We want a battery toy set for the big toy chains: a humanoid robot and an infrared toy pistol, for children from three. The robot shuffles forward. When the beam hits its head, its eyes flash, it speaks, and its upper body spins a full turn and ends facing forward again. Children also want to pose the head and arms by hand. The fists should take the accessories from our other sets, which have a 6 mm round handle and weigh up to 12 g, and a raised arm has to stay up with one. Plan on 100,000 sets a year.

The robot can be up to 250 mm tall and 100 mm deep at any point of its step, and the pistol up to 230 mm long. The whole set should stay under 650 g with cells in. The robot runs on 4.5 V from shop-bought alkaline cells, at 1.6 W on average, for four hours a set. I want at least 15 mm/s on a smooth floor, a full spin in under two seconds, and hits that count from 3 m indoors, from the front and from both sides. It mustn't tip over on a 10 degree ramp. Children will grab a leg or the chest while it's running, and nothing may break. It has to pass EN 71 and EN 62115, so no child gets at the cells without a tool.

Ex-works cost is to be 6.50 dollars a set without cells, so watch every motor, paint pass and extra operation. We have our own toolroom, plastics moulding, spraying and assembly lines. Around us are the usual suppliers for pressings, die castings, turned and headed parts, springs, rubber, electronics, wiring and print.

The designer's answer:

**What the brief asks of the drive**

The robot weighs about 380 g with its cells, an estimate. Pushing it up a 10° ramp takes 3.7 N × sin 10° = 0.64 N. With friction at 0.3 of the weight, the total is about 1.8 N. A foot moves up to 12 mm per radian of crank, so the crank needs about 21 mN·m.

The harder cases come from children. A held leg or chest stalls the motor, and its full torque would then reach the last gears. Both motions therefore need a slipping clutch.

**Which cells, and where they go**

1.6 W at 4.5 V is 0.36 A, or 1.4 Ah in four hours. An AAA cell holds about 1 Ah and falls short. An AA holds about 2 Ah. Five C cells of some 65 g would add about 210 g to the 555 g set and break the 650 g limit. So it is three AA in the robot and two in the pistol.

The robot's cells lie across its back in a column 44 mm high. Stacked over the gearbox instead, they would raise the robot from 222 to 266 mm. In the pistol they stand in the grip, because a 55 mm cell bay behind the works would stretch it from 204 to about 259 mm.

**One motor above an endless waist**

The waist turns without end. A motor or cells below it would need slip rings, so everything electrical sits above it. Two motors in the torso would also work, but they cost a second motor, gear train and driver. One 130-size motor does both jobs by reversing.

Three stages (24/8, 30/10 and 32/10) give 28.8:1 to a sun gear. A small swing gear on a carrier rolls about 25° round it, to one side or the other, as the motor reverses. Forward, it meshes with a gear on an upright 3 mm steel shaft. That shaft runs down through the hollow waist post to the legs. Backward, it drives a pinion that walks round the post's fixed gear and takes the torso with it.

Each path adds 14/12 × 3.5, so both are 117.6:1. At 4.5 V the motor gives 0.7 mN·m at about 7,000 rpm. That makes 59.5 rpm and, at 60% efficiency, 0.7 × 117.6 × 0.6 = 49 mN·m, over twice what walking needs.

**Walking without lifting a foot**

True steps would have to shift the weight sideways between feet 61 mm apart. Sliding feet keep all four wheels on the floor. Two opposed cranks of 6 mm throw slide the legs, and a pawl on each front wheel stops it rolling back. One foot holds while the other advances.

A turn gives 24 mm of travel. The 12-tooth ratchet on a 12 mm wheel can give back π × 12 / 12 = 3.1 mm per foot, which leaves at least 17.7 mm.

The boots are 84 mm long with wheels 60 mm apart, the front ones 27 mm ahead of the middle and the rear ones 33 mm behind it. With the rear wheels at 27 mm too, the robot would tip near 8.9° when it faces uphill with its arms swung back. After the 12 mm between the feet at full stride, the depth limit leaves 3.5 mm.

**Clutches and the way back to the front**

The legs' clutch has six sloping dogs under an 11 N spring and should slip near 65 mN·m, at most 80. The waist's has three shallow dogs under 8 N and should slip near 100 mN·m, at most 130. Both figures depend on grease and need testing.

A sprung detent drops into a notch in the post's gear when the torso faces forward. A long 11.5° ramp leads in and opens a leaf switch early, so the motor can slow. A 36° flank is then meant to stop the torso. With a little friction, the torso starts to climb it at 4.6 N × 7.7 mm × tan 42° = 32 mN·m, and needs 42 mN·m at the top, where the spring presses with 6.1 N. When the legs' clutch slips, the walking drive pushes back on the torso with at most 80 / 3.5 / 0.9 = 25 mN·m, so the torso stays put. The spin drive can still climb out, below its clutch's limit.

**Head and arms that hold a pose**

Neck and shoulders are 11 mm flanged pegs trapped in the torso wall. A 1.5 mm O-ring under each flange is squeezed to 1.2 mm. Friction should be about 75 mN·m, to be tested. An arm of about 23 g with 12 g in the fist needs some 18 mN·m. A lug stops the neck at 45° each way, which protects the seven wires inside it.

The fist opens about 8 mm, so a 6 mm handle would have about 2 mm of play and slide out. An O-ring of 5 mm bore and 2 mm cord, in a groove between the forearm's halves, grips it. The handle stretches the ring by about an eighth. At 2 N/mm² its 3.1 mm² of rubber then pulls with 0.8 N and presses on the handle with 2π × 0.8 = 5 N. With friction at 0.3 that holds 1.5 N, and 12 g weigh 0.12 N.

**Shells, gears and metal at this volume**

The outer shells are ABS, injection moulded with 1.5 mm walls and split so that pegs, bearings and channels open onto the seam. Most need only a two-plate mould. Colour comes from the plastic, and only the pistol's medallions are sprayed.

Gears, clutches, sliders and post are moulded acetal, which runs on steel and ABS with a little grease. The two stepped shafts are headed from steel wire and knurled, which wastes less than turning. Contacts are stamped brass, nickel-plated.

**Light, sound and wiring**

Three 38 kHz receivers sit behind the smoked polycarbonate visor, one facing ahead and one to each side. A mask that is black to the eye and clear to infrared covers the two side ones, and has a window for the middle one. The pistol sends its bursts from a 5 mm infrared lamp in the muzzle.

The motor, speakers, receivers, switches, fasteners, O-rings and plugs are bought. The main board sits on the motor's cap, with its sockets facing the open chest. Back, gearbox and head each end in a keyed plug of their own, and no wire crosses the waist.

**Putting it together and opening it again**

1. The gearbox is built on the bench with the post in it.
2. It drops into the open pelvis back, followed by the cross shaft with its sliders. The pelvis front closes over them.
3. Each leg is built outward from its slider.
4. The back goes on, then head and arms are laid in, and the chest closes the torso.

The chest screws go in through the empty cell well, so service starts at the battery door. Both doors have captive screws.

**Check against the brief**

- Height, up to 250 mm: met, 222 mm at the antennas, and about 223 mm with an arm fully raised.
- Depth, up to 100 mm: met, 84.5 + 12 = 96.5 mm at full stride, with the arms hanging.
- Pistol length, up to 230 mm: met, about 204 mm.
- Mass, under 650 g: met on estimate, 555 g with cells.
- 4.5 V: met. 1.6 W and four hours: to be tested; the sum leaves about 0.6 Ah in hand at 4.5 V, but only some 0.2 Ah at the 1.2 V or so that a cell averages in use.
- Walking speed, at least 15 mm/s: met by calculation on fresh cells, 17.7 mm × 59.5/60 = 17.6 mm/s with the ratchet at its worst; to be tested as the cells run down.
- Spin, under 2 s: met by calculation on fresh cells, about 1 s at running speed plus the start; to be tested as the cells run down.
- Ending face forward: not shown. The running drive's 49 mN·m would carry the torso over the flank's 42 mN·m, so the braking after the leaf switch opens has to be worked out from the inertia of the torso and the motor's rotor, then tested.
- Flashing eyes and speech: the speaker is in the head, but the eye lamps planned for the head board aren't in the model yet and have to be added behind the mask's small holes.
- Hits from 3 m, front and sides: to be tested.
- 10° ramp: met by estimate, to be tested on the ramp with 12 g in each fist. The centre of mass is about 115 mm up and 5 mm behind the middle, so with hanging arms the robot, facing uphill, tips near atan((33 − 5)/115) = 13.7°. Arms swung fully back move it about 4 mm further. The load in the fists then hangs some 17 mm behind the centre of mass and costs 24 × 17/404 = 1 mm, which leaves atan((28 − 4 − 1)/115) = 11.3°. Facing downhill the robot rolls, since the pawls only stop it backward.
- Grabbing a leg or the chest: to be tested, with the clutches.
- 6 mm handle: met, the fist opens about 8 mm. Holding 12 g: met by calculation, 1.5 N of grip against 0.12 N; to be tested with 12 g on a raised arm.
- EN 71 and EN 62115: to be tested. Both cell doors need a screwdriver.
- Cost, 6.50 dollars without cells: not costed; parts, moulding and assembly have to be priced before the moulds are ordered. One motor, coloured plastic, simple moulds and headed shafts serve it.

Two more weak spots remain. The ratchet's coarse pitch costs up to about a quarter of each stride. Two chest screws pass the free cell springs by only about half a millimetre, so a jig from our toolroom holds those springs back while the screws go in.

design.py (build123d, millimetres) builds the pieces and their assembly, and ends with product, the parts list, where each made piece names the folder of its shop programs. Its other words: bodies: what moves as one, the first standing still; joins: how the copies of a body hold; joints: a tree, each at 0 in the pose drawn; flexible: thin and springy; stops: copies that meet at the end of a range; couples: gears, screws, belts and cables; followers: pushed along until they touch; rolls: how it runs on the floor; springs: their two ends; cables: drawn only; order: each copy with the way it comes from, and how far; show: about six seconds of the product at work; along: threaded on before the wire is fixed; bends: pressed aside as the other moves; yearly: how many are made in a year; spec: the ratings, loads, sizes and flows of such a product; drives: what moves each axis; tools: tool points with their payload. Part 1 of 5:

FILE: design.py
"""Infrared target robot with its pistol: it shuffles forward, and spins at the waist when the beam hits its visor."""
from functools import cache
from math import acos, atan2, cos, degrees, hypot, pi, radians, sin, tan

from build123d import *


# Shells are drawn lying on their parting plane XY, with Y up and Z the way the mould opens.
# A form is a cushion over an outline of (x, y, corner radius) that runs counter-clockwise:
#   crown: the box (x0, x1, y0, y1) that its flat top fills, or the top's own corners
#   depth: its height; tilt: the top's slope along x and y; rise: the height of its straight side
#   full: 0.55 is an ellipse, 0.9 nearly square, 0 a plain bevel; back: what differs on the far half
WALL = 1.5
DRAFT = 1.5
RIB, RIB_DRAFT, PIN_DRAFT, SHUT_OFF_DRAFT = 1.1, 0.6, 0.55, 3
PLAY = 0.1  # a side, between moulded pieces that seat in each other
SCREW_D, SCREW_HEAD_D, SCREW_HEAD_H = 2.2, 4.2, 1.8  # ST 2.2 pan head
SCREW_SHORT, SCREW_USUAL, SCREW_LONG = 6.5, 9.5, 16
PILOT_D, CLEAR_D, HEAD_BORE = 1.75, 2.6, 4.8
BOSS_D, TUBE_D, SPIGOT, SCREW_SEAT = 4.4, 7.2, 1, 3  # a boss's tip enters the other half's tube
CAPTIVE_SHANK, CAPTIVE_HOLE = (1.55, 1.8), 1.9  # a door's screw is turned through its hole, and then runs free in it
PEG_D, PEG_HOLE = 2.6, 2.75


def both(half):
    """A symmetric outline from its right half."""
    return half + [(-p[0], *p[1:]) for p in half[::-1] if p[0]]


def polar(radius, angle, centre=(0, 0)):
    return centre[0] + radius * cos(radians(angle)), centre[1] + radius * sin(radians(angle))


# Skeleton
WAIST_Z, HEAD_Z, SHOULDER_Z = 109, 192.5, 156
ARM_TILT = 14  # the arms hang a little forward
LEG_X = 30.5
PISTOL_AT = (130, 7, 0)

# Head, about the helmet's centre
HELMET = dict(outline=both([(13, -29.6, 9), (24, -20, 9), (28.2, -5, 9), (27.8, 11.5, 12), (11.5, 27.6, 12)]), crown=(-2, 2, -5.5, 0.5), depth=26, full=0.57)
BROW_Y, BROW_H, BAND_H, CREST_H = 1.2, 0.8, 1.5, 2.4  # the dome, its two bands and its crest stand on the face's form
BAND_W, CREST_W = (16.5, 13), (8.4, 7)  # half widths at the parting and at the brow
CREST_FLAT = (28.6, 22)  # the flat on top of the crest: from the centre, and its slope
EAR = dict(outline=[(19.5, -21.2), (23.6, -24), (33.3, -15.5), (34, -1), (28.5, 1.6), (19.5, 0.8)],
           crown=[(20.2, -20.2), (22.8, -22), (26.4, -15), (27, -1.2), (25, 0.4), (20.2, 0.2)], depth=13, rise=5, tilt=(0, 0.16), full=0)
VISOR = both([(0, -15.6, 9), (12, -14.6, 7), (21.2, -11.4, 0.6), (22.8, 0.9, 0.5), (11.8, 0.5, 0), (11, 1.7, 0), (7.4, 1.7, 0), (6.6, 0.4, 0)])
ANTENNA = dict(outline=[(29.4, 1.35, 0), (32.7, -0.2, 0), (31, 26.4, 0.6), (26.6, 29.2, 0.6), (26, 15, 1.5), (28.6, 8, 2)],
               crown=[(29.9, 1.7), (32.1, 0.6), (30.3, 25.8), (27.2, 27.8), (26.7, 15.2), (29.2, 8.2)],
               depth=5.6, rise=1.4, tilt=(0, -0.15), full=0.7)
NECK_D = 24

# Torso, about the middle of the waist
BELLY = dict(outline=both([(21.5, 0, 1.2), (24.3, 9, 4), (29.5, 32, 2)]), crown=(-11, 11, 1.6, 30), depth=20.2, tilt=(0, 0.15), full=0.68,
             back=dict(depth=18, tilt=(0, 0)))
RIBCAGE = dict(outline=both([(9, 19.8, 4), (25.8, 9.8, 2.5), (33.8, 21, 5), (35.5, 40, 3)]), crown=both([(5.5, 21.6), (10, 20.6), (13, 24), (14, 35)]), depth=23.3,
               tilt=(0, 0.06), full=0.66,
               back=dict(depth=16.5, tilt=(0, 0)))
CHEST = dict(outline=both([(33, 24.6, 4), (40.4, 31.5, 4), (40.5, 56.5, 5), (35, 60.9, 4), (28, 60, 3), (14.4, 53.4, 2)]),
             crown=both([(9, 29), (13, 32), (14, 43), (12, 44.5), (9, 44.4), (5, 43.6)]), depth=23.6, rise=7, tilt=(0, -0.08), full=0.56,
             back=dict(depth=17, tilt=(0, 0), full=0.7))
BREAST = dict(outline=[(5, 29, 4), (21, 23.4, 6), (37.6, 30, 6), (39.4, 48, 5), (33, 52, 4), (5, 43, 4)], crown=(15, 21, 34, 40), depth=25.2, tilt=(-0.1, -0.02),
              full=0.6)
STRIPE_CUSHION = dict(outline=both([(30, 19, 8), (42, 33, 8), (41.6, 59, 5), (14, 58, 8)]), crown=(-9, 9, 30, 41), depth=27, rise=8, tilt=(0, -0.04), full=0.52)
STRIPE = both([(9.6, 27.8, 0.8), (12.8, 40.2, 0.8), (37.6, 51.4, 0.6), (35.4, 54.3, 0.8), (13.6, 50.3, 0.6), (9.8, 45.4, 0.3), (7.3, 45.2, 0.3), (4.9, 36.1, 0.4)])
BADGE = both([(4, 37, 0.4), (6.2, 45, 0.4), (4.4, 47.8, 0.4)])
BELLY_ARC = both([(0, 10.4, 7), (8, 12.4, 5), (12.8, 17.3, 0.3), (6.7, 19.6, 0.3), (0, 15.6, 5)])
BELLY_PANEL = both([(8.2, 1.6, 0), (8.5, 8.6, 1), (15, 12.6, 3), (17.5, 18, 0)])
BELLY_BORDER = both([(11.4, 1.2, 0), (11.6, 6.8, 1), (17.2, 10.2, 3), (20.2, 17, 0)])
STERNUM = both([(8.4, 21.4, 0.8), (14.2, 23.4, 0.8), (11.4, 29.6, 0)])
STRIPE_CORING = both([(8.3, 29.3, 0.5), (11.5, 41.3, 0.5), (31.6, 50.3, 0.4), (31.2, 52, 0.4), (14.4, 48.9, 0.5), (10.6, 43.9, 0.3), (8.5, 43.7, 0.3),
                      (6.1, 34.6, 0.4)])
NUB_AT, NUB_D, NUB_Z = (32.4, 20.4), 5, (10, 3)

# Pelvis, about the middle of the waist
PELVIS = dict(outline=both([(9, -27.4, 4), (21, -22, 1.5), (21, -0.5, 1.2)]), crown=(-10, 10, -22.5, -2), depth=18, rise=13.5, full=0.45)
PLATE = dict(outline=both([(5.8, -28.2, 0.8), (14.9, -5.3, 0.5)]), crown=both([(3.2, -26.6), (5, -11.6)]), depth=20.8, rise=18.4, full=0)
PLATE_SEAT, PLATE_PEGS = 16.2, ((0, -9), (0, -16.5))
STUDS, STUD_D, STUD_Z, STUD_SLOT = ((15.6, -12.8), (13.2, -18.6)), 4.2, 18.4, (1, 0.4, 20)  # the slot's width, depth and slope

# Left arm, about the shoulder axis
SHOULDER = dict(outline=[(41, -17.2, 1.5), (45, -18.6, 2), (59.5, -10, 3), (61.5, -1, 4), (53, 15.6, 4), (46, 17.4, 4), (41, 11.5, 4)], crown=(43.5, 50, -12, 5),
                depth=13, full=0.72)
PAULDRON = dict(outline=[(57.6, -10.8, 2), (62.4, -8.4, 2), (64.6, -1.4, 3), (61.6, 7.6, 6), (54.6, 17.6, 6), (48.2, 23.6, 1.2), (46.6, 20.6, 1), (50.5, 11, 4),
                         (53.5, 0, 4)],
                crown=[(56.6, -6), (57.8, -5.4), (58.4, -1), (57, 6), (52.6, 15), (48.6, 21), (48, 20.2), (52, 11.2), (55, 0.4)], depth=11.6, tilt=(0, -0.2), full=0.68)
SHOULDER_HOLLOW = dict(outline=[(52, -8.6, 2), (62.2, -8, 2), (64.2, -1.4, 3), (61.2, 7.4, 5), (54.4, 17, 2), (50, 12, 2)], crown=(53, 56.6, -4, 5), depth=10.4,
                       tilt=(0, -0.2), full=0.6)
SHOULDER_DIAMOND = [(51.2, -2.4, 0.3), (53, 2.6, 0.3), (50.4, 10, 0.3), (48.2, 6.6, 0.3)]
ELBOW_AT, UPPER_ARM_D, UPPER_ARM_ANGLE = (60.2, -22), 14, -60
CUFF_D, CUFF = 16, (-6.5, -2)  # along the upper arm
GAUNTLET = dict(outline=[(50.6, -51, 3), (79, -68.6, 2), (85.2, -67, 3), (87.2, -46, 9), (80, -29.5, 8), (70, -17.6, 2.5), (53.6, -24, 2.5), (50.2, -32, 5)],
                crown=(63, 72, -54, -31), depth=18, tilt=(0, -0.14), full=0.62, back=dict(depth=13.5, tilt=(0, 0.16)))
GAUNTLET_RIDGE = [(67, -54, 1), (77, -60, 1), (76.5, -42, 4), (68, -22, 1), (62, -24, 1), (66, -40, 4)]
HAND = dict(outline=[(52, -62, 2), (62, -64.6, 2), (66, -72, 2), (79.4, -72, 3), (81, -52, 3), (54, -45, 3)], crown=(56.5, 75, -66.5, -51), depth=14.6, full=0.8,
            back=dict(depth=7.5))
FINGERS = dict(outline=[(58, -81.6, 1.5), (67, -84, 5), (76, -80, 5), (79, -66, 3), (65, -64, 2), (65, -72.6, 2), (58, -72.6, 1)], depth=15, full=0.85,
               back=dict(depth=7),
               crown=[(59.6, -79.8), (67, -81.8), (74, -78.6), (76.6, -67.4), (66.6, -65.6), (66.4, -74), (59.4, -74.2)])
# The fingers are parted by steps, since grooves would lock the mould
FINGER_BAND = [(57.2, -82.2, 1.5), (67, -84.8, 5), (76.7, -80.5, 5), (78.4, -70.6, 2), (67.6, -70.6, 1), (67.6, -74, 1), (57.2, -73.4, 1)]
FINGER_STEPS = (((5, 0), (10, 0.5)), ((3.4, 0),))  # height and inset, in front and behind
THUMB = dict(outline=[(50.8, -71.6, 1), (56, -72.4, 1), (57.4, -66, 1), (60, -60, 2), (59, -52, 2), (50.2, -54, 2)], crown=(51.8, 57, -70.6, -54), depth=15.4,
             full=0.85, back=dict(depth=5))
FOREARM_FORMS = (GAUNTLET, HAND, FINGERS, THUMB)
KNUCKLES = (((71, -69.6), 7, 16.4), ((55.4, -58.6), 6, 16.6))  # place, diameter, height

# Left leg, about the floor under its seam: X to the rear, Z outward
THIGH = dict(outline=[(-16.5, 73, 2.5), (14, 72, 2.5), (14.6, 98, 9), (9, 107.6, 9), (-8, 107.6, 9), (-14.4, 97, 9)], crown=(-4, 4, 76, 100), depth=12.4,
             tilt=(0, -0.3), full=0.62,
             back=dict(depth=9.3, tilt=(0, 0), crown=(-10, 9, 75, 103), full=0.7))
THIGH_BULGE = dict(outline=[(-15, 73.4, 2), (13, 72.6, 2), (13, 87, 5), (-14, 87, 5)], crown=(-5, 5, 75, 80), depth=14.6, full=0.55)
THIGH_RIBS = (85, 89, 93, 97)
KNEE = dict(outline=[(-15.4, 46, 2), (11.5, 46, 2), (11.5, 78, 2), (-15, 78, 2)], crown=(-7, 5, 50, 76), depth=14.8, full=0.68, back=dict(depth=14))
KNEE_AT, KNEE_D, KNEE_Z = (-1, 65), 14, (20, 16.6)
SHIN = dict(outline=[(-21, 17, 2), (25, 15, 3), (24, 42, 12), (13.5, 61, 6), (-8, 57, 4), (-12, 64, 2), (-18, 62, 3), (-20.6, 45, 8)], crown=(-3, 9, 21, 38),
            depth=22.4, tilt=(0, -0.04), full=0.6)
KNEE_GUARD = dict(outline=[(-21.4, 40, 0.6), (-10, 40, 0.6), (-10, 75, 0.6), (-18, 75, 0.6), (-21.4, 69, 0.6)], crown=0.8, depth=4.6, rise=3.6, full=0)
KNEE_CHEEK = dict(outline=[(-19.2, 54, 0.6), (-9, 54, 0.6), (-9, 72.4, 0.6), (-16.6, 72.4, 0.6), (-19.2, 67.4, 0.6)],
                  crown=[(-16, 55.4), (-9.6, 55.4), (-9.6, 68.6), (-14.4, 68.6), (-16, 65.6)], depth=10.6, rise=6.6, full=0)
INSTEP = dict(outline=[(-28, 20, 0.6), (-15, 20, 0.6), (-15, 29.4, 0.6), (-23.6, 29, 0.6)], crown=(-24, -15.6, 21, 28), depth=10, rise=6.5, full=0)
INSTEP_PLATE = dict(outline=[(-27.6, 22.6, 0.4), (-22.4, 22.6, 0.4), (-22.4, 28, 0.4), (-24.9, 28, 0.4)], crown=0.5, depth=3.6, rise=3, full=0)
SHIN_SHIELD, SHIN_SHIELD_H = [(30.6, -2), (31.2, 7.6), (35, 11.4), (51, 11.4), (53.4, 8.4), (53.8, -2)], 0.5  # height and side, seen from the front
SHIN_BANDS = ([(-17, 47), (21, 36), (20, 44), (-15, 55)], [(-18, 35), (22, 25), (22, 33), (-17.6, 44)])
ANKLE_AT, ANKLE_D, ANKLE_Z = (7, 24), 21, (19.5, 26)
BOOT = dict(outline=both([(0, -42.7, 0), (22, -42.2, 13), (25.6, -2, 14), (24, 41.1, 21), (0, 41.6, 0)]), crown=(-7, 7, -18, 14), depth=18, tilt=(0, -0.06),
            full=0.54)  # in plan, y toward the toe; the long heel keeps the robot from tipping backward on a ramp
BOOT_Y, SOLE_Y, RIM_Y, RIM_T = 11.4, 1.8, 5, 1.3
KNEE_TRIM = dict(outline=both([(3.3, 40, 0.6), (5.2, 57.6, 0.6), (7.7, 62.2, 0.6), (4.1, 69, 0.6)]), crown=both([(2.3, 41), (3.6, 58), (5, 62), (3, 67.6)]), depth=2.6,
                 rise=1.2, full=0)

# The inside of the robot
# Neck and shoulders: a flanged peg in the torso's wall, with an O-ring under the flange for friction
JOINT_D, JOINT_FLANGE_D, JOINT_FLANGE_T, JOINT_WALL = 11, 15, 2.2, 2.9
SHOULDER_BORE, NECK_SLOT = 3.4, (7.4, 5)  # the pegs are split, so thick walls take the torque at the stops
RING_CORD, RING_GAP = 1.5, 1.2  # a soft ring of 50 Shore A, squeezed by a fifth
RING_LEAD = (2.5, 0.6, 0.35)  # the length and rise of the ramp, and the chamfer, that lead it in
LUG_R, LUG_W, LUG_T, STOP_R, STOP_T = 10.2, 6, 2, 8.4, 3.2
NECK_SEAT, SHOULDER_SEAT = 53.4, 40.5  # the torso's faces
NECK_RANGE, ARM_FORWARD, ARM_BACK = 45, 120, 40
# Fists: an O-ring between the forearm's halves grips an accessory's 6 mm handle
HANDLE_AT, HANDLE_RING = (60.3, -69.1), (5, 2)  # the ring's bore and cord
HANDLE_GROOVE, HANDLE_BACKING = (9.3, 0.9), 11.6  # the groove's diameter and its depth in each half, and how far the wall behind it reaches
SHOULDER_Y, HEAD_Y = SHOULDER_Z - WAIST_Z, HEAD_Z - WAIST_Z

# Screws of each pair of shells: x, y and how deep the pilot goes
HELMET_SCREWS = ((0, 20.4, 13), (11.6, -20.6, 10), (-11.6, -20.6, 10))
TORSO_SCREWS = ((23.9, 15.6, 8), (-17.3, 13.6, 14), (19.5, 48.6, 13), (-16.4, 47.5, 13))  # in the cell well, clear of its free springs
BOSS_WEB_T = 2
PELVIS_SCREWS, PELVIS_TOP_SCREWS, PELVIS_SEAT = ((-3, -22.7, 13),), ((9, -4.6, 9), (-9, -4.6, 9)), 9.6
SHOULDER_SCREWS = ((49.6, -4, 10),)
ELBOW_PIN, UPPER_ARM_END = 7.5, 13
FOREARM_SCREWS = ((*polar(ELBOW_PIN, UPPER_ARM_ANGLE, ELBOW_AT), 13), (71, -56, 15))
LEG_SCREWS = ((*KNEE_AT, 13), (*ANKLE_AT, 12), (7.4, 80, 9))

# Head
BOARD_T, BOARD_CORNER_R, BOARD_HOLE_D = 1.2, 1, 2.4
HEAD_BOARD, HEAD_BOARD_Z, HEAD_BOARD_SCREWS = (-17, 17, -13, 11), 10, ((11.5, 7), (-11.5, 7))
EYE_AT, EYE_DOT_D, EYE_PITCH = (10.6, -4.2), 1.1, (2.3, 1.7)
# Three receivers behind the visor: one looks ahead from just behind a window in the mask, two look sideways through the mask
RECEIVER_Y, RECEIVER_WINDOW_D, RECEIVER_LEADS, RECEIVER_LIFT, LEAD_PITCH, LEAD_Z = -9, 6, 7, 4.8, 2.54, 1.2
SIDE_RECEIVER_X, SIDE_RECEIVER_LIFT = 3.9, 5
SPEAKER_SEAT = 18.4
ANTENNA_NECK, ANTENNA_NECK_Z = [(29.5, -1.6, 0.5), (31.8, -2.7, 0.5), (31.8, 1.8, 0.5), (29.5, 2.9, 0.5)], 4
ANTENNA_FOOT, ANTENNA_FOOT_Z = [(27, -4.4), (31.9, -4.4), (31.9, -2.1), (28, -0.25), (27, -0.25)], 5.2

# Cell well for three IEC LR6 (AA) cells, lying across the back
CELL_D, CELL_L, CELL_PITCH, CELL_Y = 14.3, 50.3, 14.8, 33
CONTACT_T, CONTACT_W, CONTACT_H, CONTACT_R = 0.3, 10, 14.4, 0.5
# A contact meets one cell or two. Tag: its middle, width and length. Hole: a solder eye, or the hole that locates a bridge.
# The tags of the robot's contacts pass through the well's floor, and a lanced barb springs out under it.
BARB, BARB_ROOT = dict(w=1.6, l=2.2, rise=15), -3.8
END_CONTACT = dict(cells=1, tag=(0, 4, 7.2), hole=((0, -5.5), 1.6), barbed=True)
BRIDGE_CONTACT = dict(cells=2, tag=(-CELL_PITCH / 2, 4, 4.8), hole=((0, CONTACT_H / 2), 2), barbed=True)
GRIP_CONTACT = dict(cells=1, tag=(0, 3.2, 4.2), hole=((0, -2.6), 1), barbed=False)
DOOR_CONTACT = dict(BRIDGE_CONTACT, tag=None, barbed=False)
CELL_SPRING = dict(wire=0.45, outer=5, active_coils=4, free_length=8.5, fitted_length=4.5)
WELL_L = CELL_L + CELL_SPRING["fitted_length"] + 2 * CONTACT_T
WELL_H, WELL_FLOOR, WELL_TOP, DOOR_T = 3 * CELL_PITCH + 0.2, 17.3, 32.1, 1.5
CELL_Z = WELL_FLOOR + 7.3
DOOR_SCREW, DOOR_TABS, DOOR_TAB_W, DOOR_TAB_T, LINTEL_T = (0, 7.2), (-17, 0, 17), 9, 1.6, 2.4
PACK_ROOM = both([(22.6, 10), (24.8, 10.9), (28.5, 16.2), (28.5, 56.1), (23.6, 56.1), (14.8, 52)])
PACK_VALLEY, PACK_CORNER = both([(14.5, 53.25), (23.6, 57.7), (23.6, 64)]), [(23.9, 7), (36, 7), (36, 16.8), (31, 16.8),
        (26, 9.7)]  # where the well overhangs the torso
POWER_SWITCH_AT, POWER_SWITCH_Z = (-33.8, 38.4), 18.5
POWER_SLIDE = dict(size=(12.7, 6.7, 6.4), lever=(3.9, 3.9, 5), travel=2.2, pitch=4.7, pin=(1.2, 0.8, 3.5))  # SS-12D10
PISTOL_SLIDE = dict(size=(8.6, 4.4, 4.5), lever=(2, 1.5, 3), travel=2, pitch=2, pin=(0.6, 0.4, 3))  # SS-12D00
# The main board lies on the motor cap, and is measured like the gearbox; its plugs go in from the front while the chest is off
MAIN_BOARD, MAIN_BOARD_Z, MAIN_BOARD_SCREWS = (-28.6, 1.8, -11, 14.6), 37.6, ((-6, 4.6), (-19.6, 2.5))
PISTOL_BOARD, PISTOL_BOARD_Z, PISTOL_BOARD_SCREWS = (68, 130, -15.6, 3), -2, ((103, -11.6), (126, -1))
WIRE_D, WIRE_PITCH, PAD_PITCH, NECK_WIRES, TIE_Y, TIE_W = 0.8, 0.9, 3.6, 7, -24.6, 2.5
HEAD_PADS = (-7.2, 3.2, 0)  # the first wire pad, and the way that the row runs
# Side-entry sockets. margin: beyond the end pins; pins: behind the mouth; plug: its length; proud: how far it stands out
PH = dict(pitch=2, margin=1.95, depth=7.6, pins=6.25, height=4.8, plug=6.85, proud=2)  # JST PH
PICOBLADE = dict(pitch=1.25, margin=1.5, depth=5.5, pins=4.45, height=3.5, plug=4, proud=1)  # Molex PicoBlade
PLUG_GRIP = 0.02
CONNECTORS = {"Supply": (PH, 2), "Drive": (PICOBLADE, 4), "Head": (PICOBLADE, 7), "Lead": (PICOBLADE, 2)}
# Their kinds, the middles of their mouths, and how they are turned from facing -y
MAIN_SOCKETS = {"supply": ("Supply", -23.5, MAIN_BOARD[2], 0), "drive": ("Drive", -15.3, MAIN_BOARD[2], 0), "head": ("Head", -5, MAIN_BOARD[2], 0)}
PISTOL_SOCKETS = {"cells": ("Supply", 82, PISTOL_BOARD[2], 0), "trigger": ("Lead", PISTOL_BOARD[1], -11, 90), "speaker": ("Lead", 118, PISTOL_BOARD[3], 180),
                  "lamp": ("Lead", PISTOL_BOARD[0], -1.2, 270)}

# Gears, module 0.5; heights are measured from the waist
MODULE, PRESSURE_ANGLE, THINNING, TIP_LAND = 0.5, 20, 0.06, 0.22
SHAFT_D, SHAFT_CHAMFER, PRESS_BORE, RUN_BORE = 2, 0.3, 1.95, 2.1
SHAFT_BODY_D, BODY_BORE = 3, 3.1  # the upright shafts run on their bodies, and gears are pressed home against the shoulders
PINION_TEETH, CROWN_TEETH, STAGE_TEETH, SECOND_TEETH, SUN_WHEEL_TEETH = 8, 24, 10, 30, 32
SUN_TEETH, SWING_TEETH, OUTPUT_TEETH, WAIST_PINION_TEETH, POST_TEETH, CRANK_CROWN_TEETH = 12, 12, 14, 12, 42, 28
SHIFT = 0.3  # of the small pinions; their wheels have as much less
apart = lambda a, b: MODULE * (a + b) / 2
corner = lambda a, b, across: degrees(acos((a * a + b * b - across * across) / (2 * a * b)))
bearing = lambda a, b: degrees(atan2(b[1] - a[1], b[0] - a[0]))
CLUTCH_ANGLE, SUN_R, SWING_R = 33, 11.55, apart(SUN_TEETH, SWING_TEETH)
CLUTCH_AT = polar(apart(POST_TEETH, WAIST_PINION_TEETH), CLUTCH_ANGLE)
SUN_AT = polar(SUN_R, CLUTCH_ANGLE - corner(SUN_R, hypot(*CLUTCH_AT), SUN_R))
SWING_OFF = corner(SUN_R, SWING_R, apart(SWING_TEETH, OUTPUT_TEETH))
SWING_WALK, SWING_SPIN = bearing(SUN_AT, (0, 0)) - SWING_OFF, bearing(SUN_AT, CLUTCH_AT) + SWING_OFF
SWING_AT = polar(SWING_R, SWING_WALK, SUN_AT)
SECOND_AT = polar(apart(SUN_WHEEL_TEETH, STAGE_TEETH), 195, SUN_AT)
CROWN_AT = polar(apart(SECOND_TEETH, STAGE_TEETH), 147, SECOND_AT)
POST_GEAR_Z, CARRIER_Z, SWING_Z, SUN_WHEEL_Z, SECOND_WHEEL_Z = (3.2, 6.2), (9.2, 11.3), (11.5, 14.5), (15, 17), (17.5, 19.5)
POST_D, POST_SPIGOT_D, POST_TOP, POST_FLANGE, POST_FLANGE_Z = 12, 6, 9.8, (6, 8), (-4, -2.4)
WAIST_END_GAP = 0.35  # between the torso's bearing and the post's gear, before the bearing's draft
WAIST_DOGS = dict(count=3, radii=(2.6, 3.5), height=0.5, half=1.5, slope=25)  # half: of the width at the foot
DOG_Z, DOG_RING_D, DOG_GROOVE_R, RING_HUB_D, WAIST_PINION_Z = 9.6, 8, 2.2, 4.2, (3.4, 6.5)
SMALL_SPRING = dict(wire=0.6, outer=5, active_coils=3, free_length=6.3, fitted_length=4.5)  # of the waist's clutch
DETENT_SPRING = dict(wire=0.5, outer=4.6, active_coils=6, free_length=10.5, fitted_length=7)
DETENT_AT, DETENT_DEPTH, DETENT_D, DETENT_TAIL_D, DETENT_TOP = (-1, 7.65), 1.1, 3, 2.4, 25.05
DETENT_BALL_R, NOTCH_SLOPE, RAMP_SLOPE, NOTCH_R = 1.4, 36, 11.5, (6.1, 9.25)
TAIL_W, TAIL_STOP_R, TAIL_STOP_D, SWING_PIN_D = 2.8, 4.8, 3.2, 2.6

# Gearbox
CASE_WALL, TUB_Z, LID_Z = 1.3, (6.7, 14, 22), (22, 23.5)
TUB_RIM = [(-12.5, -13, 3), (-6, -16.7, 2), (13, -16.7, 3), (21.2, -9, 3), (21.2, -1.8, 2), (17.4, 5, 2), (17.4, 13.4, 3), (-7, 13.4, 2), (-13.5, 2, 3)]
TUB_FLOOR = [(-10.5, -8), (-5, -11), (11, -11.6), (16, -8), (17, -1.8), (16.6, 5), (16.9, 12.9), (-6.6, 12.9), (-12.4, 1)]
LID = [(-17, -8, 3), (-11.6, -15.6, 2), (-7, -18.2, 2), (13, -18.2, 2), (24, -13, 2), (24, 10, 2), (17, 15.6, 2), (-17, 15.6, 3)]
CASE_SCREWS, STUB_D, CAP_EAR = ((9.5, -15.4), (5, 12.4), (-9, -12.8)), 3.7, 2
CASE_RIBS = ((-4, 4), (-6, 12))  # where ribs of chest and back hold the lid's edge
MOTOR_D, MOTOR_FLATS, MOTOR_L, MOTOR_BOSS_D, MOTOR_SHAFT_L = 20.1, 15.1, 25, 6.1, 9  # 130 size
MOTOR_AT = (CROWN_AT[0] + 11.8, CROWN_AT[1], LID_Z[1] + MOTOR_FLATS / 2)
PINION_L, CROWN_DISC_T = 4, 1.2
LEAF_BASE, LEAF_L, LEAF_W, LEAF_T, LEAF_Z, LEAF_GAP = (5, 3.6, 4), 12.8, 2.4, 0.1, 1.6, 0.4  # the leaf switches at the detent and the trigger
HOME_SWITCH_ANGLE = -18
HOME_SWITCH_AT = polar(1 - LEAF_L, HOME_SWITCH_ANGLE, (DETENT_AT[0], DETENT_AT[1] + 0.3))

# Walking
CRANK_Y, THROW, CRANK_PIN_D = -13.3, 6, 3
JOURNAL_X, JOURNAL_D, JOURNAL_PLAY, COLLAR_D = (8, 10), 8, 0.15, 9.6
CRANK_ARM_X, CRANK_PIN_X, CROWN_SEAT_D, CRANK_CROWN_T, CRANK_CROWN_REACH = (11.8, 14.8), 17.5, 6, 1.8, 1.6
SPLINE_D, SPLINE_KEY_W, SPLINE_KEY_R, SPLINE_END, CRANK_FLOOR = 4.5, 1.5, 2.95, 11.4, 1.5
LEG_DOGS, CLUTCH_DISC_T = dict(count=6, radii=(3.45, 4.7), height=0.6, half=1.2, slope=35), 3
LEG_SPRING = dict(wire=0.7, outer=7.8, active_coils=3, free_length=12.4, fitted_length=6.6)  # of the legs' clutch
SLIDER_X, SLIDER_Y, SLIDER_L, SLIDER_CHAMFER = (15.2, 17.8, 19.05, 26.5), (-7.65, 10.6), 16, 0.7  # X: inner face, groove, outer face, neck's end
SLIDER_REBATE, HIP_NECK_L, HIP_NECK_Y, HIP_SCREWS, HIP_WALL = (16.6, 7.8), 11.8, (-4.6, 6.6), (-2, 4), 2
RAIL_X, LEDGE_X, GUIDE_PLAY = 14.4, 16, 0.2
SLIDER_GATE, GATE_DIMPLE = (4.2, 1), 0.3
WALK_SHAFT_Z = (-6.6, -2.85, 9.95, 14.2)  # end, shoulders, end
WHEEL_D, WHEEL_X, WHEEL_W, DRUM_D, AXLE_L = 12, (-27, 33), 14.6, 9.4, 30
TYRE_GRIP, WHEEL_SLOT = 0.4, 12.6
RATCHET_R, RATCHET_TEETH, RATCHET_W = (4.3, 5.3), 12, 4
TYRE_Z, PAWL_AT = (0.8 - WHEEL_W / 2, WHEEL_W / 2 - RATCHET_W - 1), (-16, 13)
PAWL_TIP = (WHEEL_X[0] - PAWL_AT[0] + 0.12, WHEEL_D / 2 - PAWL_AT[1] + RATCHET_R[0] + 0.05)  # from its pivot
PAWL_BACK = ((0, 1.4), (PAWL_TIP[0] + 0.4, PAWL_TIP[1] + 2.6))  # its upper edge
PAWL_LIFT, PAWL_STOP_D, PAWL_STOP_REACH, PAWL_STOP_Z = 12, 3, 7.3, 3  # a tooth lifts it 5 degrees
TRIM_X, TRIM_TONGUE = -21.4, (1.2, 46, 62, 4)

# Pistol, about the muzzle's mouth: X to the rear, Z to its left side
def plate(outline, rise, depth, bevel):
    return dict(outline=outline, rise=rise, depth=depth, crown=bevel, full=0)


FRAME = plate([(30, -42), (66, -42), (66, -48), (91, -48), (91, -40), (102, -28.6), (138, -28), (144, -33), (144, -44), (166, -48), (171.5, -27), (177, -24),
               (191, -14.5), (191.5, -10), (191, 16), (120, 19),
               (85, 17.5), (30, 15), (21, 2), (38, -35.2), (30, -35.4)], 7.5, 9, 1.4)
BARREL = plate([(37, -35), (70, -35), (72, -41), (84, -41), (100, -22), (107, 0), (96, 16), (85, 17.5), (79, 24), (50, 24), (20, 2)], 10.5, 13, 2.2)
NOSE = plate([(25, -17.5), (44, -17.5), (40, 0), (52, 16), (56, 24), (26, 23), (12.5, 2)], 14.5, 17, 3)
FINS = (plate([(10, 15.5), (36, 15), (36, 31.7), (22, 31.7), (19.8, 25.4), (15.6, 25)], 3, 4.2, 1),
        plate([(24, 19), (58, 19), (58, 23.6), (52.4, 28.6), (28, 28)], 6, 7.5, 1.4))
WINDOW_FRAME = dict(outline=[(52.4, -30), (83.4, -30), (105, 0), (96, 13.2), (35.4, 13.2), (28, -2.8)],
                    crown=[(54, -26.5), (80.4, -26.5), (100, -0.4), (93.2, 8.4), (39.4, 8.4), (33.4, -2.8)], depth=21, rise=17.5, full=0)
WINDOW = [(56, -23.6), (78, -23.6), (96.8, -0.8), (91.6, 5.6), (41.4, 5.6), (36.8, -3)]
WINDOW_STAR = ((68.6, -9), ((68.6, 5), (50, -16), (86, -14)))  # three grooves that meet
RECEIVER = plate([(98, -24), (140, -24), (150, -28), (186, -12), (192, -3), (192, 14), (184, 22), (160, 27), (127, 27.2), (114, 14)], 12.5, 15, 2.4)
CHEEK = dict(outline=[(104, -19), (124.4, -19), (124, 23), (108, 6)], crown=[(117, -17), (123.4, -17), (123, 19), (119, 6)], depth=18, rise=14.6, full=0)
REAR_BLOCK = plate([(160.4, -19.4), (190, -9), (198, -5), (197.6, 8), (190, 19.6), (159.4, 22.4)], 14.5, 17, 2.4)
HAMMER = plate([(190, -3), (197.6, 0), (201, 5), (198.4, 14), (193, 20.6), (186, 20)], 4, 5, 0.9)
GUARD = plate([(104, -59.5), (113, -59.5), (116, -58.4), (140, -58.6), (153, -45), (153, -30), (139, -24), (95, -24), (86.5, -42)], 8, 11, 2.4)
GUARD_HOLE = [(110.6, -51), (137, -50.8), (141.8, -43.4), (141.8, -33.6), (137.6, -29), (102.6, -29.8), (99, -36)]
GUARD_BEVEL = [(109.4, -53.2), (139, -53), (151, -42), (151, -31), (139, -26.6), (101, -27.4), (96.4, -36)]
GRIP = dict(outline=[(175, -123, 1), (207, -84, 1), (196, -63.6, 3), (178.8, -41.6, 3), (177, -23, 2), (150, -20, 2), (134, -54, 2), (146.6, -62, 5), (151.4, -79, 9),
                     (160, -98, 9)],
            crown=[(181, -112), (197, -88), (186, -66), (169.6, -45), (170, -27), (154, -24), (149, -50), (155, -59), (160, -76), (168, -93)], depth=13.4, rise=5,
            full=0.6)
INSERT = [(158, -114), (172, -122), (208, -76), (202, -60), (183, -38), (181, -25), (176, -23.8), (171.2, -26.2), (165.4, -50.4), (178.4, -71), (175, -90.6),
          (165.6, -106.6)]
INSERT_T, INSERT_PEGS = 1.2, ((171.4, -48), (183, -74), (176.4, -94.4))
INSERT_PANEL = ((184.4, -77.4), 62, 13, 6)  # middle, slope, length, width
GRIP_LINES, TAB_SLIT = ((158, 176, -69), (162, 174, -81), (166.6, 173, -91.6)), ((153.5, -54.7), 27)
GRIP_STUDS = ((152.6, -70), (156.4, -81), (161, -91.6))
TUBE_Y, UNDER_TUBE_D, TUBE_X, TUBE_RINGS, TUBE_COLLAR_X = -46.5, 19, (17, 75), (23.6, 27.6), 70
FOREGRIP = dict(outline=[(20, -63.8, 0), (72, -63.4, 0.6), (78, -57, 0.5), (69, -46.6, 0.5), (59.4, -46.8, 0.5), (54, -52.6, 0.5), (19, -53.4, 0.5), (15.6, -58, 0.5)],
                crown=[(21, -56.6), (70.6, -56.2), (75, -55), (68.4, -48), (60, -48.2), (54.6, -53.6), (20, -54.4), (18.4, -55.4)], depth=12.6, rise=4, full=0.6)
FOREGRIP_SLASHES, FOREGRIP_NOTCH = (39, 47.6, 56.2), (26, 33, -66, -61)
SIDE_RAIL = plate([(39, -33.6), (75, -33.6), (75, -28.6), (36.8, -28.6)], 13.8, 14.6, 0.9)
RAIL_DIMPLE = (72.4, -31.1)
GILLS = (plate([(97, -8.4), (113, -8.4), (113, -5.4), (99, -5.4)], 17, 17.6, 0.6), plate([(91, -17), (111.4, -17), (111.4, -14), (93, -14)], 17, 17.6, 0.6))
TOP_RIBS = (89.5, 6, 5)  # first, pitch, number
DISC_AT, DISC_D, DISC_Z = (177, -0.5), 20, 21
MEDALLION_AT = (142.4, 1.6)
MEDALLION = dict(outline=both([(2.6, -24.8, 2), (5, -19, 1), (10, -17, 2), (13, -11, 2), (17.6, 4, 7), (15, 13, 5), (9, 21.6, 5)]), crown=(-6, 6, -15, 13), depth=5,
                 rise=1, full=0.5)
MEDALLION_BARS = ([(5, -17), (9.6, -16.6), (11.6, -8.6), (8.6, 0.8), (6.4, 0.4)], [(2, 5.4), (7.4, 7), (9.6, 18), (7, 18.6), (5.4, 9.6), (1.6, 8)])
MEDALLION_BROW = both([(2.6, 6.2, 0), (2.4, 8.2, 0)])
BUTT_AT, BUTT_ANGLE = (189.4, -100.6), 44  # the middle of the butt's face, and its slope

BUTT = ((0, -22.6, 20.4, 13.6), (2, -24, 22.6, 15.2), (6, -24.6, 26, 15.8))  # height, front, rear, half width
BUTT_TOP, BUTT_JOINT = (-24.8, 28, 16), (10.5, 0.13)  # its rim, and the height and slope of that
BUTT_DOOR_X, BUTT_DOOR_W, BUTT_SCREW = (-15.6, 16.2), 8, (-18.8, 0)
MUZZLE_D, MUZZLE_L, LOWER_BARREL, WEB_W = 26, 39.5, (-26.3, 14, 8), 12  # the lower barrel's height, diameter and front
TRIGGER_Y, TRIGGER_W, TRIGGER_X = (-48, -30.6), 10, (126.2, 146, 147.5)
TRIGGER_FACE_R, TRIGGER_GROOVES = 26, (-9, 0, 9)  # degrees along the face
KNOB_AT, KNOB_SEAT, KNOB = (45, TUBE_Y), 8.2, (10, 4.4, 5.2)
SOUND_HOLES = ((164.8, 4.4), (165.4, 9.2), (166.8, 13.8), (170, 10.6), (171.4, 15.4), (174.6, 12.2), (177, 16), (181, 12.6))

# The inside of the pistol
PISTOL_SCREWS = ((30, 18, 13), (73, 17.6, 10), (157.6, 19.6, 12), (188, 9, 13), (63, -45, 7.4), (94, -41.4, 8), (162.6, -31, 10), (165.6, -95, 8))
PISTOL_SPEAKER_AT, PISTOL_SPEAKER_Z = (171.4, 9), 12.6
LAMP_X, TRIGGER_TRAVEL, TRIGGER_TOP, TRIGGER_SWITCH_AT = 14, 4, -26.4, (148.6, -15.2)
TRIGGER_SPRING = dict(wire=0.45, outer=5, active_coils=12, free_length=26, fitted_length=22)
TRIGGER_SPRING_AT = (132.6, -39.3)
CELL_LEAN, CELL_FOOT, BUTT_LUG = 16, 5.6, (4, 17, 8.8, 10.2)  # two IEC LR6 cells in the grip
PISTOL_SWITCH_Z, KNOB_FLANGE = 5.6, (16, 1)  # the knob lies between the switch and the wall, which its flange can't pass
LUG_PEG_D, MEDALLION_PEGS = 3.4, ((0, 10), (0, -10))


def inset(outline, by):
    """The outline with every side moved inward."""
    moved = []
    for a, b, c in zip(outline[-1:] + outline[:-1], outline, outline[1:] + outline[:1]):
        u, v = (Vector(p[1] - q[1], q[0] - p[0]).normalized() for p, q in ((a, b), (b, c)))
        step = (u + v) * (by / (1 + u.dot(v)))
        moved.append((b[0] + step.X, b[1] + step.Y, *b[2:]))
    return moved


def flipped(outline):
    return [(-p[0], *p[1:]) for p in outline[::-1]]


def rectangle(x0, x1, y0, y1, radius=0):
    return [(x0, y0, radius), (x1, y0, radius), (x1, y1, radius), (x0, y1, radius)]


def lofted(outline, rings, spans):
    """A solid through rings of corners. A span of two rings is ruled; one of four is a cubic from its first to its last."""
    count, cuts = len(outline), []
    radii = [p[2] if len(p) > 2 else 0 for p in outline]
    for i in range(count):
        j = (i + 1) % count
        length = hypot(outline[j][0] - outline[i][0], outline[j][1] - outline[i][1])
        taken = radii[i] + radii[j]
        whole = taken > length - 0.3 and taken
        cuts.append((radii[i] / taken, radii[i] / taken) if whole else (radii[i] / length, 1 - radii[j] / length))

    def curves(ring):
        along = lambda i, t: ring[i] + (ring[(i + 1) % count] - ring[i]) * t
        for i in range(count):
            if radii[i]:
                yield [along(i - 1, cuts[i - 1][1]), ring[i], along(i, cuts[i][0])]
            if cuts[i][0] < cuts[i][1]:
                yield [along(i, cuts[i][0]), along(i, cuts[i][1])]

    def patch(net):
        if len(net) == len(net[0]) == 2:
            (a, b), (d, c) = net
            if abs((b - a).cross(d - a).normalized().dot(c - a)) < 1e-8:
                return Face(Wire.make_polygon([a, b, c, d]))
        return Face.make_bezier_surface(net)

    nets = [list(curves(ring)) for ring in rings]
    sides = [patch([nets[k][i] for k in span]) for span in spans for i in range(len(nets[0]))]
    lids = [Face(Wire([Edge.make_bezier(*c) if len(c) > 2 else Edge.make_line(*c) for c in net])) for net in (nets[0], nets[-1])]
    solid = Solid(Shell(sides + lids))
    return solid if solid.volume > 0 else Solid(solid.wrapped.Reversed())


def level(outline, z):
    return [Vector(p[0], p[1], z) for p in outline]


def slab(outline, z0, z1, draft=DRAFT):
    """A prism with the outline at z0, which narrows toward z1 (or widens, with a negative draft)."""
    return lofted(outline, [level(outline, z0), level(inset(outline, abs(z1 - z0) * tan(radians(draft))), z1)], [(0, 1)])


def stack(outline, steps, side=1):
    """A ruled solid through (height, inset) steps of one outline."""
    return lofted(outline, [level(inset(outline, by), side * z) for z, by in steps], [(k, k + 1) for k in range(len(steps) - 1)])


def cushion(form, wall=0, side=1, hand=1):
    """A form, or with a wall the room in it. It starts a little behind the parting. side -1: the far half; hand -1: mirrored in x."""
    form = {"tilt": (0, 0), "rise": 0, **form, **(form.get("back", {}) if side < 0 else {})}
    (tx, ty), full, crown, lean = form["tilt"], form["full"], form["crown"], tan(radians(DRAFT))
    foot = -1 - abs(wall) / 2
    base = inset(form["outline"], wall + foot * lean)
    if isinstance(crown, list):
        top = inset(crown, wall * 0.4 if full else wall * 0.7)
    elif isinstance(crown, tuple):
        top = [[], []]
        for k in (0, 1):
            low, high = min(p[k] for p in base), max(p[k] for p in base)
            a, b = crown[2 * k: 2 * k + 2]
            less = min(max(wall, 0), (b - a) / 2 - 0.8)
            top[k] = [a + less + (p[k] - low) * (b - a - 2 * less) / (high - low) for p in base]
        top = list(zip(*top))
    else:
        top = inset(form["outline"], crown + wall * 0.7 + form["rise"] * lean)
    cx, cy = (sum(p[k] for p in top) / len(top) for k in (0, 1))
    height = lambda p: form["depth"] - wall + tx * (p[0] - cx) + ty * (p[1] - cy)
    rings, spans, start = [level(base, foot)], [], foot
    if form["rise"]:
        start = form["rise"] - wall * (0.2 if full else 0.7)
        base = inset(form["outline"], wall + start * lean)
        rings.append(level(base, start))
        spans.append((0, 1))
    if full:
        first = inset(base, full * (form["depth"] - wall - start) * lean)
        second = [(t[0] + (p[0] - t[0]) * full, t[1] + (p[1] - t[1]) * full) for p, t in zip(first, top)]
        rings += [[Vector(p[0], p[1], start + (height(q) - start) * full) for p, q in zip(first, second)], [Vector(*q, height(q)) for q in second]]
    rings.append([Vector(p[0], p[1], height(p)) for p in top])
    spans.append(tuple(range(len(spans), len(rings))))
    return lofted(form["outline"], [[Vector(hand * v.X, v.Y, side * v.Z) for v in ring] for ring in rings], spans)


def pin(at, z0, z1, d, draft=RIB_DRAFT):
    """A round pin along Z, d across at z0, which narrows toward z1 (or widens, with a negative draft)."""
    length, plane = abs(z1 - z0), Plane((*at, z0), x_dir=(1, 0, 0), z_dir=(0, 0, 1 if z1 > z0 else -1))
    if not draft:
        return Solid.make_cylinder(d / 2, length, plane)
    return Solid.make_cone(d / 2, d / 2 - length * tan(radians(draft)), length, plane)


def turned(profile, at=(0, 0, 0), along=(0, 0, 1)):
    """A body of revolution through (diameter, station) points; its seam lies on the diagonal, clear of any parting."""
    axis = Vector(along).normalized()
    out = axis.cross(Vector(0.3, 0.5, 0.8)).normalized()
    points = [(0, profile[0][1]), *profile, (0, profile[-1][1])]
    section = Face(Wire.make_polygon([Vector(at) + out * (d / 2) + axis * s for d, s in points]))
    return Solid.revolve(section, 360, Axis(at, axis))


def block(x0, x1, y0, y1, z0, z1):
    return Solid.make_box(abs(x1 - x0), abs(y1 - y0), abs(z1 - z0), Plane((min(x0, x1), min(y0, y1), min(z0, z1))))


def rib(x0, x1, y0, y1, tip, root):
    """A rib with its given size at the tip, thicker toward the wall that it stands on."""
    return slab(rectangle(min(x0, x1), max(x0, x1), min(y0, y1), max(y0, y1)), tip, root, -RIB_DRAFT)


def behind(side):
    """All that lies behind a half's parting."""
    return block(-300, 300, -300, 300, 0, -side * 60)


def relief(form, outline, wall, side=1, z0=2, hand=1):
    """The part of a form that lies inside an outline."""
    return (cushion(form, wall, side, hand) & slab(outline, side * z0, side * (form["depth"] + 9), 0.7)).solids()


def mirrored(part, plane=Plane.YZ):
    with BuildPart() as other:
        add(part.mirror(plane))
    return other.part


def bosses(screws, side):
    return [pin(s[:2], -side * 4, side * 40, BOSS_D - 0.06, -RIB_DRAFT) for s in screws]


def spigots(screws, side, play=PLAY):
    return [pin(s[:2], side * 0.5, -side * SPIGOT, BOSS_D - 2 * play) for s in screws]


def pilots(screws, side, start=-1.1):
    return [pin(s[:2], side * start, side * s[2], PILOT_D, PIN_DRAFT) for s in screws]


def tubes(screws, side):
    return [pin(s[:2], -side * 4, side * 40, TUBE_D - 0.1, -RIB_DRAFT) for s in screws]


def screw_way(at, side, seat=SCREW_SEAT, socket=True):
    """The socket for a boss's tip, the screw's clear hole, and the well for its head."""
    mouth = [(BOSS_D - 0.04, -1), (BOSS_D - 0.08, SPIGOT), (CLEAR_D, SPIGOT)] if socket else [(CLEAR_D + 0.3, -1)]
    return turned([*mouth, (CLEAR_D, seat), (HEAD_BORE, seat), (HEAD_BORE + 1.1, seat + 38)], (*at[:2], 0), (0, 0, side))


def screwed(screws, side, boss_side=1):
    """For one half: what stands in its room, and what is cut through it."""
    if side == boss_side:
        return bosses(screws, side), pilots(screws, side)
    return tubes(screws, side), [screw_way(s, side) for s in screws]


def ring(at, z0, z1, inside, outside, draft=RIB_DRAFT):
    """A round wall with its given sizes at z0, thicker toward z1."""
    return pin(at, z0, z1, outside, -draft) - pin(at, z0 + (z0 - z1) * 0.01, z1 + (z1 - z0) * 0.01, inside, draft)


# ---------------------------------------------------------------- head
def joint_peg(face, along):
    """A peg from the face of head or shoulder through the torso's wall, with the flange that the O-ring lies on."""
    under = JOINT_WALL + RING_GAP
    profile = [(JOINT_FLANGE_D - 0.4, -1.6), (JOINT_FLANGE_D, -0.1), (JOINT_D, 0), (JOINT_D, under - 0.03), (JOINT_FLANGE_D, under + 0.03),
               (JOINT_FLANGE_D, under + JOINT_FLANGE_T - 0.1), (JOINT_D - 3, under + JOINT_FLANGE_T)]
    return turned(profile, face, along)


NECK_FACE, DOWN = (0, NECK_SEAT - HEAD_Y, 0), (0, -1, 0)


def neck_bore():
    """A slot for the row of wires."""
    x, z = (size / 2 for size in NECK_SLOT)
    return Pos(*NECK_FACE) * Rot(90, 0, 0) * slab(rectangle(-x, x, -z, z, 2), -6, 12, 0)


def helmet_band(wall, widths, side, less=0):
    rings = [level(rectangle(less - w, w - less, y + less, 40), side * z) for w, y, z in ((widths[0], BROW_Y + 0.4, -4), (widths[1], BROW_Y + 1.1, 31))]
    return cushion(HELMET, wall, side) & lofted(rectangle(0, 1, 0, 1), rings, [(0, 1)])


def helmet_room(side, wall):
    return [cushion(HELMET, wall, side), *helmet_band(wall - BAND_H, BAND_W, side, wall).solids(), *(cushion(EAR, wall, side, hand) for hand in (1, -1))]

def antenna_notches(side):
    return [slab(outline, -side, side * (ANTENNA_NECK_Z + PLAY)) for outline in (inset(ANTENNA_NECK, -PLAY), inset(flipped(ANTENNA_NECK), -PLAY))]


def visor_window():
    return slab(VISOR, 6, 32, 0.6)


def grille():
    places = [(0, 0), *(polar(4.4, a) for a in range(0, 360, 60)), *(polar(8.6, a) for a in range(15, 360, 30))]
    return [pin(at, -SPEAKER_SEAT + 1, -34, 2.2, -RIB_DRAFT) for at in places]


def helmet_half(side):
    standing, holes = screwed(HELMET_SCREWS, side)
    up = Vector(0, cos(radians(CREST_FLAT[1])), side * sin(radians(CREST_FLAT[1])))
    with BuildPart() as room:
        for form in helmet_room(side, WALL):
            add(form)
        add(standing, mode=Mode.SUBTRACT)
        if side > 0:
            add([pin(at, HEAD_BOARD_Z + BOARD_T, 40, BOSS_D, -RIB_DRAFT) for at in HEAD_BOARD_SCREWS], mode=Mode.SUBTRACT)
        else:  # the speaker's seat and grille
            add(ring((0, 0), -SPEAKER_SEAT + 2, -34, 28.4, 30.6, DRAFT), mode=Mode.SUBTRACT)
            add(ring((0, 0), -SPEAKER_SEAT, -34, 24.6, 29.6, DRAFT), mode=Mode.SUBTRACT)
    with BuildPart() as helmet:
        add(cushion(HELMET, 0, side))
        add(relief(HELMET, rectangle(-40, 40, BROW_Y, 40), -BROW_H, side, -3))
        add(helmet_band(-BAND_H, BAND_W, side))
        add(helmet_band(-CREST_H, CREST_W, side).split(Plane(up * CREST_FLAT[0], z_dir=up), Keep.BOTTOM))
        add([cushion(EAR, 0, side, hand) for hand in (1, -1)])
        add(turned([(NECK_D, -5), (NECK_D, -0.5), (JOINT_D, -0.3)], NECK_FACE, DOWN))
        add(joint_peg(NECK_FACE, DOWN))
        add(room.part, mode=Mode.SUBTRACT)
        add(behind(side), mode=Mode.SUBTRACT)
        if side > 0:
            top = NECK_FACE[1] - JOINT_WALL - RING_GAP - 0.1
            add([slab(rectangle(-LUG_W / 2, LUG_W / 2, top - LUG_T, top), 5, LUG_R, RIB_DRAFT), *spigots(HELMET_SCREWS, side)])
            holes += [visor_window(), *pilots([(*at, HEAD_BOARD_Z + SCREW_SHORT + 1.5) for at in HEAD_BOARD_SCREWS], side, HEAD_BOARD_Z)]
        else:
            holes += grille()
        add([*holes, neck_bore(), *antenna_notches(side)], mode=Mode.SUBTRACT)
    return helmet.part


def make_helmet_front():
    return helmet_half(1)


def make_helmet_back():
    return helmet_half(-1)


VISOR_LAYERS, VISOR_FOOT = (0.5, WALL + 0.06, WALL + 1.45), 11.2  # under the face: the pane, its flange, its back
VISOR_FLANGE = both([(0, -16.6, 9), (12, -15.6, 7), (21, -11.8, 1), (22.4, -0.6, 1)])


def make_visor():
    with BuildPart() as visor:
        add(cushion(HELMET, VISOR_LAYERS[0]) & slab(inset(VISOR, 0.04), 6.4, 32, 0.7))
        add(relief(HELMET, VISOR_FLANGE, VISOR_LAYERS[1], z0=6))
        add(cushion(HELMET, VISOR_LAYERS[2]), mode=Mode.SUBTRACT)
        split(bisect_by=Plane.XY.offset(VISOR_FOOT))
    return visor.part


EYE_MASK = both([(0, -13.6, 8), (11, -12.8, 5), (18, -10.4, 1), (18.6, -0.8, 1)])
MASK_LAYERS = (VISOR_LAYERS[2] + 0.04, VISOR_LAYERS[2] + 1.15)


def eye_dots():
    return [(hand * EYE_AT[0] + k * EYE_PITCH[0], EYE_AT[1] - abs(k) * EYE_PITCH[1] * 0.8 - row * EYE_PITCH[1] * 1.3) for hand in (1, -1) for k in range(-2, 3)
            for row in (0, 1) if (hand * k, row) != (-2, 1)]


def make_eye_mask():
    """Black to the eye and clear to infrared, with two chevrons of dots for the lamps and a window for the middle receiver."""
    with BuildPart() as mask:
        add(relief(HELMET, EYE_MASK, MASK_LAYERS[0], z0=9))
        add(cushion(HELMET, MASK_LAYERS[1]), mode=Mode.SUBTRACT)
        add([pin(at, 12, 30, EYE_DOT_D, 0) for at in eye_dots()], mode=Mode.SUBTRACT)
        add(pin((0, RECEIVER_Y), 12, 30, RECEIVER_WINDOW_D, 0), mode=Mode.SUBTRACT)
    return mask.part


def make_antenna():
    with BuildPart() as antenna:
        add(cushion(ANTENNA))
        add([slab(ANTENNA_NECK, -1, ANTENNA_NECK_Z), stack(ANTENNA_FOOT, [(-1, 0), (ANTENNA_NECK_Z + 0.2, 0.14), (ANTENNA_FOOT_Z, 0.8)])])
        add(behind(1), mode=Mode.SUBTRACT)
        mirror(about=Plane.XY)
    return antenna.part


# ---------------------------------------------------------------- torso
def torso_forms(side, wall=0):
    return [cushion(form, wall, side) for form in (BELLY, RIBCAGE, CHEST)] + [cushion(BREAST, wall, 1, hand) for hand in (1, -1) if side > 0]


# The inner faces of the walls at neck and shoulders, on which the O-rings lie: X runs along the parting, and Z outward
RING_SEATS = [Plane((0, NECK_SEAT - JOINT_WALL, 0), (1, 0, 0), (0, 1, 0)), *(Plane((hand * (SHOULDER_SEAT - JOINT_WALL), SHOULDER_Y, 0), (0, 1, 0), (hand, 0, 0))
                                                                             for hand in (1, -1))]


def torso_bores():
    """The bearings of waist, neck and shoulders. A chamfer on the bore and a ramp at the parting lead each O-ring in as the shell goes on."""
    fit, (ramp, rise, chamfer_) = JOINT_D + 3 * PLAY, RING_LEAD
    bearing_ = turned([(fit + 2 * chamfer_ + 0.4, -2), (fit + 2 * chamfer_ + 0.4, -0.2), (fit, chamfer_), (fit, 70)])
    wedge = [(-1.2 * ramp, -0.2 * rise), (1.2 * ramp, -0.2 * rise), (0, rise)]
    lead = lofted(wedge, [[Vector(x, y, z) for y, z in wedge] for x in (-JOINT_FLANGE_D / 2 - 0.2, JOINT_FLANGE_D / 2 + 0.2)], [(0, 1)])
    return [turned([(POST_D + 2 * PLAY, -60), (POST_D + 2 * PLAY, 5)], along=(0, 1, 0)), *(Location(seat) * (bearing_ + lead) for seat in RING_SEATS)]


def lug_stop(angle, turn):
    """Where a stop's edge meets the lug's side, with the lug at that angle from the front and turning that way."""
    return polar(LUG_W / 2, angle + 90 * turn, polar(STOP_R, angle))


NECK_STOP, NECK_STOP_Y = lug_stop(NECK_RANGE, 1), (NECK_SEAT - 6.4, NECK_SEAT - JOINT_WALL - 2 * PLAY)


def neck_stops():
    """Two posts of the back reach across the parting, square to the lug's way; ribs of the chest back them."""
    z, x = NECK_STOP
    return [rib(hand * x, hand * (x + STOP_T), *NECK_STOP_Y, z, -0.5) for hand in (1, -1)]


def torso_ribs(side):
    ribs = [rib(-8, 8, -2, POST_GEAR_Z[0] - WAIST_END_GAP, -side * 4, side * 30), rib(-10, 10, NECK_SEAT - JOINT_WALL, 60, -side * 4, side * 30)]
    z, y = lug_stop(ARM_TILT - ARM_BACK, -1) if side > 0 else lug_stop(ARM_TILT + ARM_FORWARD, 1)
    for hand in (1, -1):
        ribs.append(rib(hand * (SHOULDER_SEAT - JOINT_WALL), hand * 44, SHOULDER_Y - 9, SHOULDER_Y + 8.6, -side * 4, side * 30))
        top = SHOULDER_Y + (y if side < 0 else y - 0.7)
        ribs.append(rib(hand * 34, hand * 44, top - STOP_T, top, z + (side > 0) * 1, side * 30))
        x0, x1 = (NECK_STOP[1] + STOP_T + 2 * PLAY, NECK_STOP[1] + STOP_T + 2) if side > 0 else (NECK_STOP[1], NECK_STOP[1] + STOP_T)
        ribs.append(rib(hand * x0, hand * x1, NECK_STOP_Y[0], 60, -side * 4, side * 30))
    case_face, lid_edge = (-TUB_RIM[1][1], -LID[2][1]) if side > 0 else (-TUB_RIM[6][1], -LID[6][1])
    for x in CASE_RIBS[side < 0]:
        holder = rib(x - 0.7, x + 0.7, LID_Z[0] - 3, LID_Z[1] + 2, case_face + side * 0.05, side * 30)
        ribs.append(holder - slab(rectangle(x - 2, x + 2, LID_Z[0] - PLAY, LID_Z[1] + PLAY), case_face - side, lid_edge + side * PLAY, RIB_DRAFT))
    return ribs


def chest_corings(less=0):
    """Behind the stripe, the badge and the belly's arc, so that the wall stays even."""
    return [*relief(STRIPE_CUSHION, inset(STRIPE_CORING, -less), WALL - less), *relief(STRIPE_CUSHION, inset(BADGE, WALL - less), 0.8 + WALL - less),
            *relief(BELLY, inset(BELLY_ARC, WALL - less), WALL - less - 2)]


def boss_web():
    """Ties the screw boss beside the neck to the rib that backs the neck's stop"""
    return rib(TORSO_SCREWS[3][0], -NECK_STOP[1] - STOP_T - RIB, NECK_STOP_Y[0], NECK_STOP_Y[0] + BOSS_WEB_T, -4, 30)


def make_chest():
    standing, holes = screwed(TORSO_SCREWS, 1)
    with BuildPart() as room:
        for form in (*torso_forms(1, WALL), *chest_corings()):
            add(form)
        add([*standing, *torso_ribs(1), boss_web()], mode=Mode.SUBTRACT)
    with BuildPart() as chest:
        for form in torso_forms(1):
            add(form)
        add([turned([(NUB_D + 0.3, -2), (NUB_D, NUB_Z[0] - 1), (NUB_D - 1.6, NUB_Z[0])], (hand * NUB_AT[0], NUB_AT[1], 0)) for hand in (1, -1)])
        add(relief(STRIPE_CUSHION, STRIPE, 0))
        add(relief(STRIPE_CUSHION, BADGE, 0.8))
        add(relief(RIBCAGE, STERNUM, -0.5))
        add(relief(BELLY, BELLY_BORDER, -0.35))
        add(relief(BELLY, BELLY_PANEL, -0.7))
        add(relief(BELLY, BELLY_ARC, -2))
        add(room.part, mode=Mode.SUBTRACT)
        add(behind(1), mode=Mode.SUBTRACT)
        add(spigots(TORSO_SCREWS, 1))
        add([*holes, *torso_bores()], mode=Mode.SUBTRACT)
    return chest.part


WELL = rectangle(-WELL_L / 2, WELL_L / 2, CELL_Y - WELL_H / 2, CELL_Y + WELL_H / 2, 0.5)
DOOR_LAND = both([(3.4, DOOR_SCREW[1] - 3.4, 1.5), (3.4, WELL[0][1] - 1, 0.5), (WELL[1][0] + 1, WELL[0][1] - 1, 1), (WELL[1][0] + 1, WELL[2][1] + 1, 1)])
DOOR = [(x, min(y, WELL[2][1]), r) for x, y, r in DOOR_LAND]  # its top edge stops short of the wall, which stays whole over the tabs
